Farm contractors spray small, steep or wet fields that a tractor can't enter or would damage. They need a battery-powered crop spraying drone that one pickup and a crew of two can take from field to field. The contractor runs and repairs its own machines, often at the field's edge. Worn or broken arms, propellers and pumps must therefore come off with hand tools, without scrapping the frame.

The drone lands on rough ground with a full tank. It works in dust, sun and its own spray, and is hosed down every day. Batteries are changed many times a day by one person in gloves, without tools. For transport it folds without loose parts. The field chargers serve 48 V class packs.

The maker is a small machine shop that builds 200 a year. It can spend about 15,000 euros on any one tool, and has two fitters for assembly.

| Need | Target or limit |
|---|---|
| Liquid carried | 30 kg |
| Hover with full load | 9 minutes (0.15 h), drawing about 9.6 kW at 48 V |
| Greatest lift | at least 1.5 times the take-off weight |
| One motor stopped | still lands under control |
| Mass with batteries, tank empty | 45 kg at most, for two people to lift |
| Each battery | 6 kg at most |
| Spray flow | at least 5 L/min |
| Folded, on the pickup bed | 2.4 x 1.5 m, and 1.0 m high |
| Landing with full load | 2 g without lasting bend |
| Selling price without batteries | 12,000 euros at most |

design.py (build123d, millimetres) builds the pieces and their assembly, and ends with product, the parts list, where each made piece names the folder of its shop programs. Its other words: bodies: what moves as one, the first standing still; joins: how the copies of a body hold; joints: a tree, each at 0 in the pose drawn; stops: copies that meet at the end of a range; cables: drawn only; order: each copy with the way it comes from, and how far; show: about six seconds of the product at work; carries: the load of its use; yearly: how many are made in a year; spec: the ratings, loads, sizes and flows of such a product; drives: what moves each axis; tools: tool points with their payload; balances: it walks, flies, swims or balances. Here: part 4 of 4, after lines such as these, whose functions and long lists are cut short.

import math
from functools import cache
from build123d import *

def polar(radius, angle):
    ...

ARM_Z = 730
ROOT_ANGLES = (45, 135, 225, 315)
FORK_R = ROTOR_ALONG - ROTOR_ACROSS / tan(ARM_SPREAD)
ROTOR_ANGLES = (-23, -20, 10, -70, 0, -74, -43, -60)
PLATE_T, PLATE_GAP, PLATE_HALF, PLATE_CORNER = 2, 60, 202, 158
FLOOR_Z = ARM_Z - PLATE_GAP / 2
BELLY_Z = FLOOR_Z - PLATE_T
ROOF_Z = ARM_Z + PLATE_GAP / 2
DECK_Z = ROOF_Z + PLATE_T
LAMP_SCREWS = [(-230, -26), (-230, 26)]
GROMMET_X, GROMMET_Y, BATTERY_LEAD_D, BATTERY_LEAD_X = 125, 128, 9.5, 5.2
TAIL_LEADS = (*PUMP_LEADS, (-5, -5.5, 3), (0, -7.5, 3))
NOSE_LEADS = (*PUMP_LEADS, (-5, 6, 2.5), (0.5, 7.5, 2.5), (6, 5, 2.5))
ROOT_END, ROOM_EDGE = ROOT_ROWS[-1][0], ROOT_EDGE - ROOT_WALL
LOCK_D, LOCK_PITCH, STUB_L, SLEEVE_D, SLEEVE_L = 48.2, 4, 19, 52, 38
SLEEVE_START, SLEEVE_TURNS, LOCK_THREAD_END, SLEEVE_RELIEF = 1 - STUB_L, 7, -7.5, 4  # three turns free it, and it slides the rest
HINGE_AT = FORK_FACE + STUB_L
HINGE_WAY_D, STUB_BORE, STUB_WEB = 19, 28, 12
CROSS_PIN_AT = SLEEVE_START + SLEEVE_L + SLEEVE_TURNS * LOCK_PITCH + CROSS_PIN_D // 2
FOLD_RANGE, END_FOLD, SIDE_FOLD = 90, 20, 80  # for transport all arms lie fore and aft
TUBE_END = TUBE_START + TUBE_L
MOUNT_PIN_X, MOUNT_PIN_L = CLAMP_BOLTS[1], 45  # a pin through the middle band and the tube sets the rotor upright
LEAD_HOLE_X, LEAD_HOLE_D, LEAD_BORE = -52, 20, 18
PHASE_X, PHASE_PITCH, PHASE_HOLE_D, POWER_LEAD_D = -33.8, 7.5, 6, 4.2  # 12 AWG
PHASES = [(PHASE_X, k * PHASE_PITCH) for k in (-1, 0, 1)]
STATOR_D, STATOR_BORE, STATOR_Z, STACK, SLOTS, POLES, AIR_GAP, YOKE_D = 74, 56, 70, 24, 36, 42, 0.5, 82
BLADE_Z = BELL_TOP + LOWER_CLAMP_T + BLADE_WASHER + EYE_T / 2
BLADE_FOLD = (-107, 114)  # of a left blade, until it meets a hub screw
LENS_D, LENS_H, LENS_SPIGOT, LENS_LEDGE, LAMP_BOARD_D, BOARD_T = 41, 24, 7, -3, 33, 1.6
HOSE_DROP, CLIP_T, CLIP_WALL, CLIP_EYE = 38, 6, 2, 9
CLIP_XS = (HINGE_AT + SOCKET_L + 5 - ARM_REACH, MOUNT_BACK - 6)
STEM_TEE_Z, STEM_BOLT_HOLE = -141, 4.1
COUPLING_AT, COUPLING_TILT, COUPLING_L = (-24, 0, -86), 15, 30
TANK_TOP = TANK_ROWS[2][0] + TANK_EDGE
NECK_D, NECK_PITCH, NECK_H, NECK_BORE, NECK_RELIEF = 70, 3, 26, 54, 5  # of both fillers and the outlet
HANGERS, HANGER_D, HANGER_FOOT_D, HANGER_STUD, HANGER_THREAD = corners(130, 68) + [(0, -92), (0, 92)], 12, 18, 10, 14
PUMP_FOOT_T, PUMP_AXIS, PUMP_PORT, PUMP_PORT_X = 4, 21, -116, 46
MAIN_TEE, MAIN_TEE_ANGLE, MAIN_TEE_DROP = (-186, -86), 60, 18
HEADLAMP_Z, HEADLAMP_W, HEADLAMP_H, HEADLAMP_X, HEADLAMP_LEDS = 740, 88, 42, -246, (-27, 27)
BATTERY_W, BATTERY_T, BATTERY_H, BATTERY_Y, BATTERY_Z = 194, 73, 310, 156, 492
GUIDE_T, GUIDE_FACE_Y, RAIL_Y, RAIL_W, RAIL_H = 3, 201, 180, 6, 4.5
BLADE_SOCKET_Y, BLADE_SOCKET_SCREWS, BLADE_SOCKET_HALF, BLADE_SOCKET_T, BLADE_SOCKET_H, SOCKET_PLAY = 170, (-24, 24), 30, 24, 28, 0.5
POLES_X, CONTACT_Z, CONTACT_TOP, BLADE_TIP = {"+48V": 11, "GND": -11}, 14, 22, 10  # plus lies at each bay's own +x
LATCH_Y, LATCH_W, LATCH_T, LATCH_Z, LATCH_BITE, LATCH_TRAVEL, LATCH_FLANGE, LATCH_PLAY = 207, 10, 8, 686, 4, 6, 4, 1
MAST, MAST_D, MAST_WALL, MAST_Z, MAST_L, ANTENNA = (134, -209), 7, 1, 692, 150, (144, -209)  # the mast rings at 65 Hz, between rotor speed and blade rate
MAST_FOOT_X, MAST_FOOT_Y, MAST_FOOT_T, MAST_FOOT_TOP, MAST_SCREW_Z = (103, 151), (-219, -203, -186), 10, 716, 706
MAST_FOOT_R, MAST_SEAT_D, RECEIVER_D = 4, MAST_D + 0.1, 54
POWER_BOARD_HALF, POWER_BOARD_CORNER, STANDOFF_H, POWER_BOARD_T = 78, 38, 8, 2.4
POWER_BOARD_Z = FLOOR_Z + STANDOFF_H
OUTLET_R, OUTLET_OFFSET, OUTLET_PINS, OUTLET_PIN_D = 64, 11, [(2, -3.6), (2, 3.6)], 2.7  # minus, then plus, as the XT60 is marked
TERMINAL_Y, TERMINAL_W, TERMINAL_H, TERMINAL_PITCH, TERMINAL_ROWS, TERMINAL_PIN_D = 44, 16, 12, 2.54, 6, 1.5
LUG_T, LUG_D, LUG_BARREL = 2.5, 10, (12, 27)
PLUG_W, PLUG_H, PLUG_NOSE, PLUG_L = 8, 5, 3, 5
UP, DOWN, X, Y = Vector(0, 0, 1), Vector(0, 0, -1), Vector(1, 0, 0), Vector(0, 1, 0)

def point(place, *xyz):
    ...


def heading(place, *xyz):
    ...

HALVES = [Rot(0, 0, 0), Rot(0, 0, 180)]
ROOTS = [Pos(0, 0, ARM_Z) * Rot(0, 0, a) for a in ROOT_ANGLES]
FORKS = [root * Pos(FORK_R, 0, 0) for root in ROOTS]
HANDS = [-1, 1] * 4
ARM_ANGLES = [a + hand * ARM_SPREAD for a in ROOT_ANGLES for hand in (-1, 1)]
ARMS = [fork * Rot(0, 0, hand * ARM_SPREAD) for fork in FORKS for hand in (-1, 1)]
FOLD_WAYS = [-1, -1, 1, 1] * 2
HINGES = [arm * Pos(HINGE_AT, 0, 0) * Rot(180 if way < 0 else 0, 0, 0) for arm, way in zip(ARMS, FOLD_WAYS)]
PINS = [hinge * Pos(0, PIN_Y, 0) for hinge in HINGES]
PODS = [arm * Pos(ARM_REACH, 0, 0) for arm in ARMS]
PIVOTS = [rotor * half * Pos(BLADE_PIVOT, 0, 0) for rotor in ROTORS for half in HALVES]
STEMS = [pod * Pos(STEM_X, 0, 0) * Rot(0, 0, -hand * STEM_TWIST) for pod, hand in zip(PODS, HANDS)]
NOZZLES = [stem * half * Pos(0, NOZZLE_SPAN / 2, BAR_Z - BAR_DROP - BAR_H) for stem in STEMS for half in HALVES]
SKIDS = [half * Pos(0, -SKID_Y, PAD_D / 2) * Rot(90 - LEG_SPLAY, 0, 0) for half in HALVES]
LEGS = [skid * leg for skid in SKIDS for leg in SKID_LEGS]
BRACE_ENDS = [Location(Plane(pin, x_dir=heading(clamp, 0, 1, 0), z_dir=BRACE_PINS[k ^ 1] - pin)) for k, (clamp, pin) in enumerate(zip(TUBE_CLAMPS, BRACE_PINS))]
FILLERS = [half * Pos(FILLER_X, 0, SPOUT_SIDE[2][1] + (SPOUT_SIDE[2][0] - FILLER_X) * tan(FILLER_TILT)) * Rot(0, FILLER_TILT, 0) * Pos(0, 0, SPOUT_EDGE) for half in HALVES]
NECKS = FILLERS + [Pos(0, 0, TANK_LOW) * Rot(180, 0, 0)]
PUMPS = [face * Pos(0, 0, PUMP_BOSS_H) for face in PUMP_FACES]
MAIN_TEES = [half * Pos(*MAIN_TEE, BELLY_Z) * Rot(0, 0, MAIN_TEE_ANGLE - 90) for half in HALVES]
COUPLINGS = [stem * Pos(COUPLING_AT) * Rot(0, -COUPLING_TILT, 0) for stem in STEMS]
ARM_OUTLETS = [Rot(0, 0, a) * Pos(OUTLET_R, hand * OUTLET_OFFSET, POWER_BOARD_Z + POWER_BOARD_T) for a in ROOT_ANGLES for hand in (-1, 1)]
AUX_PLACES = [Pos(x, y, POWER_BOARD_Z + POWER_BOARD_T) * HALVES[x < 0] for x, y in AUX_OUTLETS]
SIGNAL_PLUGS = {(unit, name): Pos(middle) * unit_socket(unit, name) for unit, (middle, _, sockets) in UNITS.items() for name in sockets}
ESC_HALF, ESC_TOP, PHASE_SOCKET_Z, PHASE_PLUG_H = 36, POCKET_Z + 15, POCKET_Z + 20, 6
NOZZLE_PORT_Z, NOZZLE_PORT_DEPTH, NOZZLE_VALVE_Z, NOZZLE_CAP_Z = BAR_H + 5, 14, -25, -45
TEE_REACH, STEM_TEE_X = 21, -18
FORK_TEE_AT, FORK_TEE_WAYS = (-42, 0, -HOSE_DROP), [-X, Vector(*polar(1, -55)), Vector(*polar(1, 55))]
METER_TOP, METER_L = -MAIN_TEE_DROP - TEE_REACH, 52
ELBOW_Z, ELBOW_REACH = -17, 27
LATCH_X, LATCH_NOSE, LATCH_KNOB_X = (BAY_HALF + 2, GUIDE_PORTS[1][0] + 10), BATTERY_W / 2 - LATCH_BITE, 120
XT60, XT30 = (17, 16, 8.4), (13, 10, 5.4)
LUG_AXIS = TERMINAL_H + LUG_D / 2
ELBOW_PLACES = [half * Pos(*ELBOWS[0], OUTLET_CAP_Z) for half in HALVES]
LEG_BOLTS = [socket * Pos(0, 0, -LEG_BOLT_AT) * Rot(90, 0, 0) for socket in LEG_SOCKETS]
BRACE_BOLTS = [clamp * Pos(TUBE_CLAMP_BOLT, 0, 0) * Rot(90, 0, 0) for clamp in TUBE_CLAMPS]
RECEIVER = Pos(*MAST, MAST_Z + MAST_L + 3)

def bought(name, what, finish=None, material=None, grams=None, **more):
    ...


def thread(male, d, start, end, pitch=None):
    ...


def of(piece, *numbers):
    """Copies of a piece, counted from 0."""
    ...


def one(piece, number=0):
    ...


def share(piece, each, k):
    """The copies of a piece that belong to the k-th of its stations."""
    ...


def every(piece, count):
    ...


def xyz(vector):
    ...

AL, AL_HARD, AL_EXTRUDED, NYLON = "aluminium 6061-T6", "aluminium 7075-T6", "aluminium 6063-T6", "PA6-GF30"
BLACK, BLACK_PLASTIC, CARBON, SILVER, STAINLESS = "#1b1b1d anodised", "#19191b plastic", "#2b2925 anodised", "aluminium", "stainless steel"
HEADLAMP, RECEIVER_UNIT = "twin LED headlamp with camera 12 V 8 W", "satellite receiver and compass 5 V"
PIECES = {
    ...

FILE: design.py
    **bought("Headlamp", HEADLAMP, BLACK_PLASTIC, AL, 95, threads=[thread(False, 4, (x, y, FLOOR_Z), (x, y, FLOOR_Z + 10)) for x, y in LAMP_SCREWS]), **bought("Headlamp lens", HEADLAMP, "white plastic", "PC", 2),
    **bought("Camera", HEADLAMP, BLACK_PLASTIC, "PC", 12),
    **bought("Battery terminal", "press-fit board terminal M8, 36 pins, 350 A", "brass", "brass C360", 23, threads=[thread(False, 8, (0, 0, TERMINAL_H), (0, 0, 1))]),
    **bought("Cable lug", "tubular cable lug 25 mm2 M8, tinned", SILVER, "copper", 10), **bought("Terminal boot", "insulating boot for an M8 terminal and lug", "black rubber", "silicone"),
    **bought("Arm fuse", "board fuse 80 A 75 V, melting within 20,000 A2s", "white plastic", "FR4", 1),
    **bought("Arm socket", "XT60PW board socket 60 A", "#f0b41e plastic", "PA6", 5), **bought("Arm plug", "XT60 cable plug 60 A", "#f0b41e plastic", "PA6", 4),
    **bought("Small socket", "XT30PW board socket 15 A", "#f0b41e plastic", "PA6", 2), **bought("Small plug", "XT30 cable plug 15 A", "#f0b41e plastic", "PA6", 1),
    **bought("Flight controller", "flight controller 5 V 5 W with inertial unit, barometer and a gate on its eight motor outputs, worked only by the radio's stop line", "#26282e anodised", AL, 87), **bought("Radio", "radio and video link 12 V 8 W with fan and separate stop line", BLACK_PLASTIC, "PC-ABS", 100),
    **bought("Bus hub", "CAN hub 12 V", BLACK_PLASTIC, "PC-ABS", 50), **bought("Power module", "power module 48 V to 12 V 5 A and 5 V 3 A", "#26282e anodised", AL, 45),
}

EIGHT, FOUR, TWO = range(8), range(4), range(2)


def blade(k, j):
    return one("Right blade" if k % 2 else "Left blade", k // 2 * 2 + j)


def pack(k):
    return [one("Battery", k), one("Battery handle", k), *share("Battery blade", 2, k)]


ARM_PIECES = {"Hinge socket": 1, "Hinge pin": 1, "Disc spring": 1, "Arm tube": 1, "Cross pin": 1, "Hose clip": 2, "Motor mount": 1, "Mount pin": 1, "Tube bush": 1, "Speed controller": 1, "Phase plug": 1,
              "Mount lid": 1, "Lead bush": 1, "Lid screw": 2, "Lamp lens": 1, "Lamp board": 1, "Motor base": 1, "Base screw": 4, "Bearing outer ring": 2, "Wave spring": 1, "Stator": 1,
              "Stem foot": 1, "Clamp bolt": 3, "Stem bolt": 1, "Stem nut": 1, "Nozzle stem": 1, "Stem tee": 1, "Hose coupling": 1, "Nozzle bar": 1, "Nozzle body": 2, "Nozzle tip": 2, "Nozzle cap": 2}
ROTOR_PIECES = {"Motor shaft": 1, "Bearing inner ring": 2, "Bearing spacer": 1, "Shaft shim": 1, "Magnet ring": 1, "Motor bell": 1, "End washer": 1, "End screw": 1, "Lower clamp": 1, "Hub screw": 4,
                "Blade washer": 4, "Upper clamp": 1, "Blade bolt": 2, "Nut washer": 2, "Blade nut": 2}
BODIES = {"frame": ["Lower plate-1"]}
JOINTS, STOPS, DRIVES = [], [], []
BLADE_NAMES = {k: [f"blade {k + 1}{letter}" for letter in "ab"] for k in EIGHT}


def parked(k):
    """The rotor's hub across the arm, and both blades folded in along it."""
    turn = (ARM_ANGLES[k] + 90 - ROTOR_ANGLES[k]) % 360
    return {f"rotor {k + 1}": turn, BLADE_NAMES[k][0]: 88, BLADE_NAMES[k][1]: -88}


PARKED = {name: value for k in EIGHT for name, value in parked(k).items()}
for k in EIGHT:
    n, twin = k + 1, (k ^ 1) + 1
    make_room = {f"sleeve {twin}": 360 * SLEEVE_TURNS, f"fold {twin}": 2 * END_FOLD} if HANDS[k] != FOLD_WAYS[k] else {}
    BODIES[f"arm {n}"] = [copy for piece, each in ARM_PIECES.items() for copy in share(piece, each, k)]
    BODIES[f"sleeve {n}"] = [one("Lock sleeve", k), one("Sleeve ring", k)]
    BODIES[f"rotor {n}"] = [copy for piece, each in ROTOR_PIECES.items() for copy in share(piece, each, k)]
    JOINTS += [
        {"name": f"fold {n}", "type": "hinge", "on": "frame", "moves": f"arm {n}", "at": xyz(PINS[k].position), "axis": xyz(heading(PINS[k], 0, 0, 1)), "range": [0, FOLD_RANGE],
         "after": {f"sleeve {n}": 360 * SLEEVE_TURNS, **PARKED, **make_room}, "holds_by": [one("Disc spring", k), one("Hinge stub", k)]},  # in flight the sleeve clamps socket to stub
        {"name": f"sleeve {n}", "type": "screw", "on": f"arm {n}", "moves": f"sleeve {n}", "at": xyz(HINGES[k].position), "axis": xyz(heading(HINGES[k], 1, 0, 0)), "pitch": LOCK_PITCH, "range": [0, 360 * SLEEVE_TURNS],
         "holds_by": [one("Sleeve ring", k), one("Hinge socket", k)]},
        {"name": f"rotor {n}", "type": "hinge", "on": f"arm {n}", "moves": f"rotor {n}", "at": xyz(point(PODS[k], 0, 0, STATOR_Z)), "axis": [0, 0, 1]}]
    STOPS += [{"joint": f"fold {n}", "at": FOLD_RANGE, "between": [one("Hinge socket", k), one("Hinge stub", k)]},
              {"joint": f"sleeve {n}", "at": 360 * SLEEVE_TURNS, "between": [one("Lock sleeve", k), one("Cross pin", k)]}]
    DRIVES.append({"joint": f"rotor {n}", "by": [one("Stator", k), one("Magnet ring", k)], "rated": 3.3, "peak": 6, "speed": 4400 * 6})
    swing = sorted(end * (-1 if k % 2 else 1) for end in BLADE_FOLD)
    for j, name in enumerate(BLADE_NAMES[k]):
        BODIES[name] = [blade(k, j), one("Blade bush", 2 * k + j)]
        JOINTS.append({"name": name, "type": "hinge", "on": f"rotor {n}", "moves": name, "at": xyz(point(PIVOTS[2 * k + j], 0, 0, BLADE_Z)), "axis": [0, 0, 1], "range": swing,
                       "holds_by": [one("Blade washer", 4 * k + 2 * j + 1), blade(k, j)]})
for k in TWO:
    n = k + 1
    BODIES.update({f"pump {n}": of("Pump rotor", k), f"battery {n}": pack(k), f"latch {n}": of("Latch bolt", k),
                   f"filler cap {n}": [one("Filler cap", k), one("Cap gasket", k), one("Breather", k)]})
    JOINTS += [
        {"name": f"pump {n}", "type": "hinge", "on": "frame", "moves": f"pump {n}", "at": xyz(point(PUMPS[k], 0, -40, PUMP_AXIS)), "axis": xyz(heading(PUMPS[k], 0, 1, 0))},
        {"name": f"latch {n}", "type": "slide", "on": "frame", "moves": f"latch {n}", "at": xyz(point(HALVES[k], LATCH_KNOB_X, LATCH_Y, LATCH_Z + LATCH_T / 2)), "axis": xyz(heading(HALVES[k], 1, 0, 0)),
         "range": [0, LATCH_TRAVEL], "holds_by": [one("Latch bolt", k), one("Latch case", k)]},
        {"name": f"battery {n}", "type": "slide", "on": "frame", "moves": f"battery {n}", "at": xyz(point(HALVES[k], 0, RAIL_Y, ARM_Z)), "axis": [0, 0, 1], "range": [0, ROOF_Z - BATTERY_Z + 10],
         "after": {f"latch {n}": LATCH_TRAVEL}, "comes_out": True, "holds_by": "hand"},  # let go, it drops onto its tray; there the latch clicks into its notch
        {"name": f"filler cap {n}", "type": "screw", "on": "frame", "moves": f"filler cap {n}", "at": xyz(FILLERS[k].position), "axis": xyz(heading(FILLERS[k], 0, 0, 1)), "pitch": NECK_PITCH,
         "range": [0, 360 * 7], "comes_out": True}]
    DRIVES.append({"joint": f"pump {n}", "by": [one("Pump", k), one("Pump rotor", k)], "rated": 0.15, "peak": 0.3, "speed": 3000 * 6})


def pairs(first, second, count, how, each=1):
    """Joins each of count copies of the second piece to its share of the first."""
    return [[one(first, each * k + j), one(second, k), how] for k in range(count) for j in range(each)]


ALL_GROMMETS = [*every("Battery grommet", 2), "Nose grommet-1", "Tail grommet-1"]
# Lamps are bedded in silicone, and speed controllers in 0.2 mm of heat-conducting silicone, which is cut for a change; the other bonds are epoxy.
# The end screws' glue is thread locker. Every other screw in tapped metal has it too, and is listed by its thread alone
JOINS = [
    *pairs("Root nut", "Lower plate", 1, "press", 16), *pairs("Tray nut", "Battery tray", 2, "press", 2), *pairs("Bridge nut", "Upper plate", 1, "press", 4),
    *[[grommet, "Lower plate-1", "snap"] for grommet in ALL_GROMMETS],
    *pairs("Fork", "Arm root", 4, "glue"), *pairs("Hinge stub", "Fork", 4, "glue", 2), *pairs("Hinge pin", "Hinge socket", 8, "press"), *pairs("Cross pin", "Hinge socket", 8, "press"),
    *pairs("Arm tube", "Hinge socket", 8, "glue"), *pairs("Hose clip", "Arm tube", 8, "glue", 2), *pairs("Motor mount", "Arm tube", 8, "clamp"),
    *pairs("Mount pin", "Motor mount", 8, "press"), *pairs("Tube bush", "Motor mount", 8, "press"), *[[one("Blade bush", 2 * k + j), blade(k, j), "glue"] for k in EIGHT for j in TWO],
    *pairs("Speed controller", "Motor mount", 8, "glue"), *pairs("Lead bush", "Mount lid", 8, "press"), *pairs("Lamp lens", "Arm tube", 8, "glue"), *pairs("Lamp board", "Lamp lens", 8, "glue"),
    *[[one("Bearing outer ring", 2 * k), one("Motor base", k), "press"] for k in EIGHT], *pairs("Bearing inner ring", "Motor shaft", 8, "press", 2), *pairs("Stator", "Motor base", 8, "glue"),
    *pairs("End screw", "Motor shaft", 8, "glue"), *pairs("Breather", "Filler cap", 2, "press"),
    *pairs("Magnet ring", "Motor bell", 8, "glue"), *pairs("Nozzle bar", "Nozzle stem", 8, "glue"), *pairs("Stem tee", "Nozzle stem", 8, "clamp"),
    *pairs("Flow meter", "Main tee", 2, "press"),  # its stem is caught by the tee's collet, and sealed by its O-ring
    *pairs("Tank neck", "Tank", 1, "weld", 3), *pairs("Hanger boss", "Tank", 1, "weld", len(HANGERS)), *pairs("Pump boss", "Tank", 1, "weld", 8),
    *pairs("Hanger insert", "Hanger boss", len(HANGERS), "press"), *pairs("Pump insert", "Pump boss", 8, "press"), *pairs("Probe bung", "Tank", 1, "press"),
    *pairs("Cap gasket", "Filler cap", 2, "press"), *pairs("Skid pad", "Skid", 2, "press", 2),
    *pairs("Leg clamp", "Skid", 2, "clamp", 2), *[[one("Brace clamp", k), one("Side brace", k % 2), "clamp"] for k in FOUR],
    *[[one("Brace end", k), one("Side brace" if k < 4 else "Cross brace", k // 2 % 2), "glue"] for k in EIGHT],
    ["Receiver seat-1", "Mast-1", "glue"], *pairs("Battery terminal", "Power board", 1, "press", 4), *pairs("Terminal boot", "Battery terminal", 4, "press"), *pairs("Arm fuse", "Power board", 1, "solder", 8), *pairs("Arm socket", "Power board", 1, "solder", 8),
    *pairs("Small socket", "Power board", 1, "solder", 3),
    # Sprung contacts and latches hold the plugs, and they pull out by hand
    *pairs("Arm plug", "Arm socket", 8, "press"), *pairs("Small plug", "Small socket", 3, "press"), *pairs("Phase plug", "Speed controller", 8, "press"),
    *[[one("Signal plug", k), one(unit), "press"] for k, (unit, _) in enumerate(SIGNAL_PLUGS)],
    # Foam tape, which peels off for a change
    ["Flight controller-1", "Bridge-1", "glue"], *[[one(unit), "Upper plate-1", "glue"] for unit in ("Radio", "Bus hub", "Power module")],
]


def put(copies, way=UP, travel=60, **more):
    return {"put": [copies] if isinstance(copies, str) else copies, "from": xyz(way), "travel": travel, **more}


def put_along(copy, place, *moves):
    return {"put": [copy], "path": [xyz(point(place, *move) - place.position) for move in moves]}


def group(name, first, *steps):
    return {"group": name, "steps": [{"put": [first] if isinstance(first, str) else first}, *steps]}


def along(place, *way):
    return heading(place, *way)


def bearing(k):
    return [one("Bearing outer ring", k), one("Bearing inner ring", k)]


def brace_steps(k):
    """A brace with its two ends goes into the slits of its clamps: a side brace from below, a cross brace toward the tank."""
    tube, end = one("Side brace" if k < 2 else "Cross brace", k % 2), BRACE_ENDS[2 * k]
    below = along(SKIDS[k], 0, -1, 0) if k < 2 else X * math.copysign(1, end.position.X)
    ends = [put(one("Brace clamp", k + 2 * j), X * (2 * j - 1), 100) for j in TWO if k < 2] + [put(one("Brace end", 2 * k + j), along(BRACE_ENDS[2 * k + j], 0, 0, -1), 40) for j in TWO]
    bolts = [put(one(piece, 2 * k + j), along(BRACE_BOLTS[2 * k + j], 0, 0, way), travel) for j in TWO for piece, way, travel in (("Brace bolt", 1, 25), ("Brace nut", -1, 12))]
    return group(f"brace {k + 1}", tube, *ends), [put(f"@brace {k + 1}", below, 40), *bolts]


ORDER = [
    {"put": ["Lower plate-1"]}, put(every("Root nut", 16), DOWN, 10), put(ALL_GROMMETS, UP, 10), put(every("Spacer post", 4), UP, 10), put(every("Spacer screw", 4), DOWN, 15),
    put(every("Standoff", 4), UP, 10), put(every("Board screw", 4), DOWN, 10),
    group("power board", "Power board-1", put(every("Battery terminal", 4) + every("Arm fuse", 8) + every("Arm socket", 8) + every("Small socket", 3), UP, 20)), put("@power board", UP, 80), put(share("Board screw", 4, 1), UP, 10),
    put(every("Battery guide", 4), UP, 10), put(of("Guide screw", 8, 9), DOWN, 15),
    *[put([one("Latch case", k), one("Latch bolt", k)], DOWN, 20) for k in TWO], put(every("Latch screw", 4), DOWN, 20),
    put("Mast foot-1", DOWN, 30), put(every("Mast foot screw", 2), DOWN, 25), put(["Headlamp-1", "Camera-1", *every("Headlamp lens", 2)], UP, 70), put(every("Headlamp screw", 2), DOWN, 15),
    put(every("Main tee", 2), DOWN, 10), put(every("Main tee screw", 2), UP, 15), put(every("Flow meter", 2), DOWN, 20),
    group("outlet", "Outlet cap-1", put(every("Outlet elbow", 2), DOWN, 15), put("Strainer-1", UP, 40), put("Cap gasket-3", UP, 40)),
    *[group(f"filler cap {k + 1}", one("Filler cap", k), put([one("Cap gasket", k), one("Breather", k)], along(FILLERS[k], 0, 0, -1), 30)) for k in TWO],
    group("vessel", "Tank-1", *[put(one("Tank neck", k), along(neck, 0, 0, 1), 10) for k, neck in enumerate(NECKS)],
          put(every("Hanger boss", len(HANGERS)), UP, 10), *[put(share("Pump boss", 4, k), along(PUMPS[k], 0, 0, 1), 10) for k in TWO]),
    group("tank", "@vessel", put(every("Hanger insert", len(HANGERS)), UP, 20), put(every("Tank hanger", len(HANGERS)), UP, 15), put(["Level probe-1", "Probe bung-1"], UP, 390), put("@outlet", DOWN, 40),
          *[step for k in TWO for out in [along(PUMPS[k], 0, 0, 1)] for step in (
              put(share("Pump insert", 4, k), out, 20), put([one("Pump", k), one("Pump rotor", k)], out, 20), put(share("Pump screw", 4, k), out, 15),
              put(one("Pump fitting", 2 * k), along(PUMPS[k], -1, 0, 0), 12), put(one("Pump fitting", 2 * k + 1), along(PUMPS[k], 1, 0, 0), 12),
              put(f"@filler cap {k + 1}", along(FILLERS[k], 0, 0, 1), 30))]),
    put("@tank", DOWN, 110), put(every("Hanger screw", len(HANGERS)), UP, 15)]
for k in TWO:
    brace, fit_brace = brace_steps(k)
    steps = [put(share("Skid pad", 2, k), UP, 10, along=one("Skid", k))]
    for leg in (2 * k, 2 * k + 1):
        up, bolt = along(LEGS[leg], 0, 0, 1), along(LEG_BOLTS[leg], 0, 0, 1)
        steps += [put(one("Leg clamp", leg), up, 350), put(one("Leg socket", leg), up, 50),
                  put(one("Leg bolt", leg), bolt, 40), put(one("Leg nut", leg), -bolt, 12)]
    ORDER += [brace, group(f"skid {k + 1}", one("Skid", k), *steps, *fit_brace), put_along(f"@skid {k + 1}", HALVES[k], (0, 0, -5), (0, -200, -45))]
for k in (2, 3):
    brace, fit_brace = brace_steps(k)
    ORDER += [brace, *fit_brace]
for q in FOUR:
    ORDER += [
        group(f"root {q + 1}", one("Arm root", q), put(one("Fork", q), along(ROOTS[q], 1, 0, 0), 60),
              *[put(share("Fork screw", 4, 2 * q + j), along(ROOTS[q], 0, 2 * j - 1, 0), 15) for j in TWO],
              *[put(one("Hinge stub", k), along(ARMS[k], 1, 0, 0), 30) for k in (2 * q, 2 * q + 1)],
              put(of("Stub screw", 4 * q, 4 * q + 2), UP, 15), put(of("Stub screw", 4 * q + 1, 4 * q + 3), DOWN, 15), put(one("Fork tee", q), DOWN, 10), put(one("Fork tee screw", q), DOWN, 15)),
        put(f"@root {q + 1}", UP, 80), put(share("Arm plug", 2, q), along(ROOTS[q], 1, 0, 0), 12)]
ORDER += [
    put(every("Socket screw", 12), UP, 75), put(every("Cable lug", 4), UP, 10), put(every("Terminal screw", 4), UP, 15), put(every("Terminal boot", 4), UP, 25),
    *[put(one("Small plug", k), along(place, 1, 0, 0), 12) for k, place in enumerate(AUX_PLACES)],
    group("deck", "Upper plate-1", put(every("Bridge nut", 4), DOWN, 10)), put("@deck", UP, 20), put("Bridge-1", UP, 10), put(every("Bridge screw", 4), UP, 12),
    put(every("Root bolt", 16), UP, 75), put(every("Guide screw", 8), UP, 15), put(every("Canopy post", 4), UP, 15),
    *[step for k in TWO for step in (
        group(f"tray {k + 1}", one("Battery tray", k), put(share("Tray nut", 2, k), DOWN, 10), put([one("Battery socket", k), *share("Socket contact", 2, k)], UP, 10), put(share("Battery socket screw", 2, k), DOWN, 12),
              put(share("Guide pin", 2, k), UP, 10), put(share("Guide pin screw", 2, k), DOWN, 12)),
        put(f"@tray {k + 1}", along(HALVES[k], 0, 1, 0), 120))],
    put(every("Tray screw", 4), UP, 12), put(["Flight controller-1", "Radio-1", "Bus hub-1", "Power module-1"], UP, 20),
    *[put(one("Signal plug", k), along(place, 1, 0, 0), 8) for k, place in enumerate(SIGNAL_PLUGS.values())]]
for k in EIGHT:
    out, side, pin, n = along(ARMS[k], 1, 0, 0), along(ARMS[k], 0, -1, 0), along(PINS[k], 0, 0, 1), k + 1
    ORDER += [
        put(one("Hinge socket", k), out, 20), put(one("Disc spring", k), along(PINS[k], 0, 1, 0), 15), put(one("Hinge pin", k), pin, 40),
        group(f"sleeve {n}", one("Lock sleeve", k), put(one("Sleeve ring", k), -out, 40)), put(f"@sleeve {n}", out, 100, lead=LOCK_PITCH, at=xyz(HINGES[k].position)),
        put(one("Arm tube", k), out, 70), put(one("Cross pin", k), pin, 55),
        put(one("Hose clip", 2 * k), out, 545), put(one("Hose clip", 2 * k + 1), out, 130), put(one("Motor mount", k), out, 120), put(one("Mount pin", k), side, 50), put(one("Tube bush", k), UP, 40),
        group(f"lamp {n}", one("Lamp lens", k), put(one("Lamp board", k), -out, 10)), put(f"@lamp {n}", out, 15),
        group(f"nozzle fork {n}", one("Nozzle bar", k), *[put([one(piece, 2 * k + j) for piece in ("Nozzle body", "Nozzle tip", "Nozzle cap")], DOWN, 25) for j in TWO],
              put(one("Nozzle stem", k), UP, 25), put(one("Stem tee", k), UP, 120), put(one("Stem foot", k), UP, 25), put(one("Stem bolt", k), side, 35), put(one("Stem nut", k), -side, 12)),
        put(f"@nozzle fork {n}", DOWN, 20), put(share("Clamp bolt", 3, k), side, 28), put(one("Hose coupling", k), side, 30),
        group(f"motor base {n}", one("Motor base", k), put(bearing(2 * k), DOWN, 15), put(one("Bearing spacer", k), UP, 40), put(one("Wave spring", k), UP, 15), put(bearing(2 * k + 1), UP, 15),
              put(one("Motor shaft", k), DOWN, 65))]
ORDER += [
    put(every("Speed controller", 8), UP, 40), put(every("Phase plug", 8), UP, 20), *[step for k in EIGHT for step in (group(f"lid {k + 1}", one("Mount lid", k), put(one("Lead bush", k), DOWN, 10)), put(f"@lid {k + 1}", UP, 10))],
    put(every("Lid screw", 16), UP, 12), *[put(f"@motor base {k + 1}", UP, 10) for k in EIGHT],
    put(every("Base screw", 32), UP, 65), put(every("Stator", 8), UP, 55), put(every("Shaft shim", 8), UP, 20),
    *[step for k in EIGHT for step in (group(f"bell {k + 1}", one("Motor bell", k), put(one("Magnet ring", k), DOWN, 40)), put(f"@bell {k + 1}", UP, 60))],
    put(every("End washer", 8), UP, 10), put(every("End screw", 8), UP, 15),
    *[step for k in EIGHT for step in (
        *[group(name, blade(k, j), put(one("Blade bush", 2 * k + j), UP, 10)) for j, name in enumerate(BLADE_NAMES[k])],
        group(f"propeller {k + 1}", one("Lower clamp", k), put(share("Blade washer", 4, k)[::2], UP, 10), *[put(f"@{name}", UP, 20) for name in BLADE_NAMES[k]], put(share("Blade washer", 4, k)[1::2], UP, 10),
              put(one("Upper clamp", k), UP, 10), put(share("Blade bolt", 2, k), UP, 35), put(share("Nut washer", 2, k), DOWN, 12), put(share("Blade nut", 2, k), DOWN, 12)),
        put(f"@propeller {k + 1}", UP, 30))],
    put(every("Hub screw", 32), UP, 32), put("Canopy-1", UP, 130), put(every("Canopy screw", 4), UP, 15),
    put("Mast-1", UP, 30), put("Mast knob-1", -Y, 15), put(["Receiver seat-1", "Satellite receiver-1"], UP, 15), put("Antenna-1", DOWN, 15),
    *[put(pack(k), UP, 400, aside={one("Latch bolt", k): xyz(along(HALVES[k], 1, 0, 0) * LATCH_TRAVEL)}) for k in TWO]]


def cable(d, finish, *stops):
    """A lead or hose through stops of (body, place, point, way); without a way it heads from the stop before to the next."""
    spots = [point(place, *spot) for _, place, spot, *_ in stops]
    through = []
    for k, (body, place, _, *way) in enumerate(stops):
        steps = [(b - a).normalized() for a, b in zip(spots[max(k - 1, 0):k + 1], spots[max(k, 1):k + 2])]
        through.append([body, xyz(spots[k]), xyz(heading(place, *way[0]) if way else sum(steps, Vector()).normalized())])
    return {"d": d, "finish": finish, "through": through}


def fixed(place, *spots):
    """Stops on the frame: each a point, or a point and a way."""
    return [("frame", place, *(spot if len(spot) == 2 else (spot,))) for spot in spots]


RED, DARK, GREY, HOSE = "#b3221a rubber", "black rubber", "#6f7276 rubber", "#dcdad4 plastic"
WORLD = Location()


def through_arm(k, y, z, beside_pin):
    """The way from the root's mouth through fork, hinge and tube into the motor mount; its waves in the tube give the 24 mm that the fold takes."""
    hand, root, arm, body, pod = HANDS[k], ROOTS[k // 2], ARMS[k], f"arm {k + 1}", PODS[k]
    return [*fixed(root, ((190, hand * 8 + y, z - 3), X), ((ROOT_END - 40, hand * 6.5 + y, z), X), ((FORK_R - 22, hand * 6.5 + y, z), X)),
            *fixed(arm, ((24, y, z), X), ((HINGE_AT - STUB_WEB, y, z), X)), (body, arm, (HINGE_AT + 14, y, z), X), (body, arm, (HINGE_AT + CROSS_PIN_AT, beside_pin + y, z), X),
            *[(body, arm, (165 + 52 * n, y, z - 1 - 10 * (-1) ** n), X) for n in range(7)], (body, pod, (-100, y, z - 4), X),
            (body, pod, (LEAD_HOLE_X - z / 2, y, 20 + z / 2), (1, 0, 1.4)), (body, pod, (-ESC_HALF, y, 31 + z), X)]


def plugged(unit, name, way=1):
    """A lead's end in its plug: it leaves there, or with way -1 arrives."""
    return fixed(SIGNAL_PLUGS[unit, name], ((PLUG_L, 0, 0), X * way))


def through_grommet(end, lead, way=UP):
    """A lead's straight run through the grommet at the tail (0) or the nose (1)."""
    x, y, _ = (TAIL_LEADS, NOSE_LEADS)[end][lead]
    return fixed(HALVES[end], *[((GROMMET_X + x, y, z), way) for z in (BELLY_Z - 4, FLOOR_Z + 2)])


# Supply rails
# 48 V, 200 A in hover and 480 A for seconds: two 12S packs, each through its own fuse and switch, a 300 A socket and a 4 AWG pair to 350 A terminals; either pack can carry the hover.
#   A pack's blades are dead until its button is pressed; it then precharges the rail, and takes no current from the other pack. Switching both off cuts every drive.
#   8 speed controllers, 25 A in hover and 60 A at most: 80 A board fuse, XT60 outlet and 12 AWG silicone pair each; three 12 AWG phase leads, 35 A and 63 A, on a keyed plug. No brakes and no encoders.
#   2 pumps with their own drivers, 2 A: fused XT30 outlet each.
#   Power module, 1.5 A: fused XT30 outlet.
# 12 V, 5 A from the power module: radio and its fan; hub, and through it headlamp and camera. 12 V, 0.1 A from each speed controller: its arm lamp.
# 5 V, 3 A from the power module: flight controller, and through it the satellite receiver. 5 V from the hub: two flow meters and the level probe.
# The flight controller has a socket each for eight speed controllers, two pumps, receiver, radio, hub and supply. The radio has the antenna and the camera's video.
# Speed controllers and pumps stop without their pulse signal, and the radio disarms them. Its stop line, in the same lead, cuts the eight motor signals at a gate in the flight controller's case, until both packs are switched off. Each arm's three leads run in one braided sleeve
CABLES, CONTROLLER = [], "Flight controller"
for k in EIGHT:
    hand, root, body, pod, stem = HANDS[k], ROOTS[k // 2], f"arm {k + 1}", PODS[k], STEMS[k]
    for (_, pin), finish in zip(OUTLET_PINS, (DARK, RED)):
        CABLES.append(cable(POWER_LEAD_D, finish, *fixed(ARM_OUTLETS[k], ((XT60[0] + 9, pin, XT60[2] / 2), X)), *through_arm(k, math.copysign(2.3, pin), -1, 8)))
    out, aside = (math.copysign(1, v) for v in polar(1, ROOT_ANGLES[k // 2]))
    CABLES.append(cable(2.5, GREY, *plugged(CONTROLLER, body), *fixed(WORLD, ((out * (56 - hand * out * aside * 4), aside * 28, DECK_Z + 12), Y * aside)),
                        *fixed(root, (84, hand * 4, PLATE_GAP / 2), ((125, hand * 6, 8), (1, 0, -0.2))), *through_arm(k, 0, 4, -8)))
    for x, y in PHASES:
        CABLES.append(cable(POWER_LEAD_D, DARK, *[(body, pod, (x, y, z), UP) for z in (PHASE_SOCKET_Z + PHASE_PLUG_H, STATOR_Z - 4)]))
    CABLES.append(cable(2, DARK, (body, pod, (-ESC_HALF, 8, 30), -X), (body, pod, (-48.5, 5.6, 21), DOWN), (body, pod, (-34, 4, 8), X), (body, pod, (MOUNT_PIN_X, 2, 7), X),
                        (body, pod, (TUBE_END + LENS_LEDGE - BOARD_T, 0, 0), X)))
    way, coupling = FORK_TEE_WAYS[1 + (hand > 0)], COUPLINGS[k]
    CABLES.append(cable(6, HOSE, *[("frame", FORKS[k // 2], Vector(FORK_TEE_AT) + way * (TEE_REACH - depth), way) for depth in (8, 0)],
                        ("frame", ARMS[k], (18, hand * 42, -HOSE_DROP - 12), (1, hand * 0.1, -0.4)), (body, ARMS[k], (80, hand * 24, -HOSE_DROP - 30)),
                        *[(body, pod, (x, 0, -HOSE_DROP), X) for x in CLIP_XS], *[(body, coupling, (0, 0, z), DOWN) for z in (COUPLING_L / 2, 3)]))
    CABLES.append(cable(6, HOSE, *[(body, coupling, (0, 0, -z), DOWN) for z in (3, COUPLING_L / 2)], *[(body, stem, (STEM_TEE_X, 0, STEM_TEE_Z + TEE_REACH - z), DOWN) for z in (0, 8)]))
    for side, nozzle in zip((1, -1), NOZZLES[2 * k:]):
        CABLES.append(cable(6, HOSE, (body, stem, (STEM_TEE_X, side * (TEE_REACH - 8), STEM_TEE_Z), Y * side), (body, stem, (STEM_TEE_X, side * (TEE_REACH + 8), STEM_TEE_Z), Y * side),
                            (body, stem, (-6, side * 105, STEM_TEE_Z - 2), Y * side), *[(body, nozzle, (0, 0, NOZZLE_PORT_Z - z), DOWN) for z in (0, NOZZLE_PORT_DEPTH)]))

for k, half in enumerate(HALVES):
    tee, pump, end = MAIN_TEES[k], PUMPS[k], 1 - 2 * k
    for net, x in POLES_X.items():
        lane, z = math.copysign(BATTERY_LEAD_X, x), POWER_BOARD_Z + POWER_BOARD_T + LUG_AXIS
        CABLES.append(cable(BATTERY_LEAD_D, DARK if net == "GND" else RED, *fixed(half, ((x, BLADE_SOCKET_Y - BLADE_SOCKET_T / 2, BATTERY_Z + CONTACT_Z), -Y), ((x, GROMMET_Y, BATTERY_Z + CONTACT_Z + 30), UP),
                      ((lane, GROMMET_Y, BELLY_Z - 1), UP), ((1.5 * lane, GROMMET_Y - 30, z), (lane, -40, 0)), ((x, TERMINAL_Y + LUG_BARREL[1], z), -Y))))
    CABLES += [
        cable(8, HOSE, *fixed(ELBOW_PLACES[k], ((ELBOW_REACH - 8, 0, ELBOW_Z), X), ((ELBOW_REACH + 4, 0, ELBOW_Z), X)), *fixed(half, (96, -44, 142), (122, -96, 198), (100, -138, 244)),
              *fixed(pump, ((PUMP_PORT_X + 4, PUMP_PORT, PUMP_AXIS), -X), ((PUMP_PORT_X - 8, PUMP_PORT, PUMP_AXIS), -X))),
        cable(8, HOSE, *fixed(pump, ((8 - PUMP_PORT_X, PUMP_PORT, PUMP_AXIS), -X), ((-4 - PUMP_PORT_X, PUMP_PORT, PUMP_AXIS), -X)), *fixed(half, (-122, -158, 276), (-170, -146, 345), (-184, -128, 410), (-185, -100, 530)),
              *fixed(tee, ((0, 0, METER_TOP - METER_L - 6), UP), ((0, 0, METER_TOP - METER_L + 8), UP))),
        cable(4.5, DARK, *fixed(pump, ((20, -2, PUMP_AXIS), X)), *fixed(half, (108, -224, 362), (170, -186, 408), (194, -150, 530), (172, -100, 630), (140, -24, 660)), *through_grommet(k, 0),
              *fixed(half, ((GROMMET_X - 15, 0, FLOOR_Z + 17), -X)), *fixed(AUX_PLACES[2 * k], ((XT30[0] + 9, 0, XT30[2] / 2), -X))),
        cable(2, GREY, *fixed(pump, ((19.5, -2, PUMP_AXIS + 4), X)), *fixed(half, (110, -228, 361), (174, -189, 407), (198, -151, 530), (176, -100, 631), (146, -22, 660)), *through_grommet(k, 1),
              *fixed(WORLD, (end * 116, 22, 736), ((end * 66, 68, ROOF_Z - 1), (-end, 0.3, 0.6)), ((end * 36, 56, DECK_Z + 10), (-end, -1, 0.1))), *plugged(CONTROLLER, f"pump {k + 1}", -1))]
    for side, spots in ((-1, [(-214, -152, 683)]), (1, [(-168, -10, 674), (-186, 70, 678), (-214, 148, 683)])):
        q = (2 * k + (2 if side < 0 else 1)) % 4
        CABLES.append(cable(8, HOSE, *fixed(tee, ((0, side * (TEE_REACH - 8), -MAIN_TEE_DROP), Y * side), ((0, side * (TEE_REACH + 4), -MAIN_TEE_DROP), Y * side)), *fixed(half, *spots),
                            *fixed(ROOTS[q], ((345, 0, -HOSE_DROP + 3), X)), *fixed(FORKS[q], *[((FORK_TEE_AT[0] - TEE_REACH + x, 0, -HOSE_DROP), X) for x in (-6, 8)])))


def to_hub(lane, name):
    """From between the plates up through the window beside the hub, and over the leads that lie nearer."""
    return [*fixed(WORLD, (-100 - 3 * lane, -16 - 4 * lane, 734 + 2 * lane), ((-77, -42 - 6 * lane, ROOF_Z), (0.2, -0.5, 1)), ((-92 - 5 * lane, -58 - 7 * lane, DECK_Z + 18 + lane), -X)), *plugged("Bus hub", name, -1)]


METER_LEADS = [fixed(tee, ((16, 0, METER_TOP - 22), X), ((27, 11, METER_TOP - 22), Y)) for tee in MAIN_TEES]
CABLES += [
    cable(4, DARK, *fixed(AUX_PLACES[1], ((XT30[0] + 9, 0, XT30[2] / 2), X)), *fixed(WORLD, ((-101, 28, 724), (0, 1, 0.6)), (-84, 62, 748), (-64, 80, 767), ((-50, 100, DECK_Z + 9), Y)), *plugged("Power module", "battery", -1)),
    cable(4, GREY, *plugged("Power module", "controller"), *plugged(CONTROLLER, "supply", -1)),
    cable(3, DARK, *plugged("Power module", "radio"), *fixed(WORLD, (96, 96, DECK_Z + 12)), *plugged("Radio", "supply", -1)),
    cable(3, DARK, *plugged("Power module", "hub"), *fixed(WORLD, (-96, 100, DECK_Z + 14)), *plugged("Bus hub", "supply", -1)),
    *[cable(3, GREY, *plugged(CONTROLLER, name), *fixed(WORLD, ((end * 50, 62, DECK_Z + 22), X * end)), *plugged(unit, "controller", -1)) for end, name, unit in ((1, "radio", "Radio"), (-1, "hub", "Bus hub"))],
    cable(2.5, GREY, *METER_LEADS[0], *fixed(WORLD, (-138, -24, 660)), *through_grommet(1, 4), *to_hub(2, "meter 1")),
    cable(2.5, GREY, *METER_LEADS[1], *fixed(WORLD, ((110, 40, 648), (-1, -0.3, 0)), ((-80, -6, 660), -X)), *through_grommet(1, 2), *to_hub(0, "meter 2")),
    cable(2.5, GREY, *fixed(WORLD, ((0, 0, TANK_TOP + 16), UP), (-85, -18, 635)), *through_grommet(1, 3), *to_hub(1, "probe")),
    cable(3, DARK, *fixed(WORLD, ((HEADLAMP_X + 26, -10, HEADLAMP_Z), X), ((-140, -26, 738), X)), *to_hub(3, "headlamp")),
    cable(2.5, GREY, *fixed(WORLD, ((HEADLAMP_X + 26, 0, HEADLAMP_Z + 8), X), ((-110, 0, 752), X), ((0, -8, 752), X), ((70, -40, ROOF_Z + 3), (1, -0.6, 0.8)), ((92, -50, DECK_Z + 12), X)), *plugged("Radio", "video", -1)),
    cable(3, DARK, *fixed(RECEIVER, ((RECEIVER_D / 2, 0, 5), X), ((38, 0, -6), DOWN), (18, 0, -27), ((5.3, 0, -50), DOWN)),
          *fixed(WORLD, ((MAST[0] + 5.3, MAST[1], 770), DOWN), ((MAST[0] + 12, -223, 716), DOWN), ((MAST[0] + 2, -223, 684), DOWN), ((MAST[0] - 6, -200, 672), Y), ((116, -110, 668), Y), ((116, -40, 668), Y)),
          *through_grommet(0, 2), *fixed(WORLD, (96, -22, 734), (58, -50, 738), ((44, -74, ROOF_Z), (-0.3, -0.2, 1)), ((30, -62, DECK_Z + 14), (-0.5, 1, 0))), *plugged(CONTROLLER, "receiver", -1)),
    cable(3, DARK, *fixed(WORLD, ((*ANTENNA, BELLY_Z + 2), UP), ((*ANTENNA, MAST_FOOT_TOP + 2), UP), ((ANTENNA[0] + 10, ANTENNA[1], MAST_FOOT_TOP + 12), X), ((ANTENNA[0] + 21, ANTENNA[1], 700), DOWN),
          ((146, -180, 664), (-0.8, 1, 0)), ((120, -110, 663), Y), ((120, -50, 663), Y)), *through_grommet(0, 3),
          *fixed(WORLD, (106, -32, 738), ((78, -62, ROOF_Z + 1), (-0.2, -0.5, 1)), ((102, -68, DECK_Z + 18), X)), *plugged("Radio", "antenna", -1))]

SPIN = {**{f"rotor {k + 1}": 2160 * (-1 if k % 2 else 1) for k in EIGHT}, "pump 1": 2160, "pump 2": 2160}
UNLOCKED = {**{name: value + SPIN.get(name, 0) for name, value in PARKED.items()}, **{f"sleeve {k + 1}": 360 * SLEEVE_TURNS for k in EIGHT}}
FOLDED = {f"fold {k + 1}": END_FOLD if HANDS[k] == FOLD_WAYS[k] else SIDE_FOLD for k in EIGHT}

product = {
    "name": "Eight-rotor crop spraying drone",
    "yearly": 200,
    "pieces": PIECES,
    "bodies": BODIES,
    "joins": JOINS,
    "joints": JOINTS,
    "stops": STOPS,
    "drives": DRIVES,
    "tools": [{"on": "Tank-1", "at": [0, 0, 420], "payload_kg": 30}],
    "balances": True,
    "cables": CABLES,
    "order": ORDER,
    "show": [{"light": True, "move": SPIN, "seconds": 3.5, "steady": True}, {"move": UNLOCKED, "seconds": 1.2}, {"move": FOLDED, "seconds": 1.8}],
    "carries": [{"on": ["Tank-1"], "newtons": 300}],
    "spec": {"grams": 37000, "volts": 48, "watts": 9600, "run_hours": 0.15,
             "flows": [{"of": "water", "bar": 0.05, "in": xyz(point(FILLERS[0], 0, 0, NECK_H / 2)), "out": xyz(point(ELBOW_PLACES[0], ELBOW_REACH - 4, 0, ELBOW_Z)), "bore": 5}]},
}
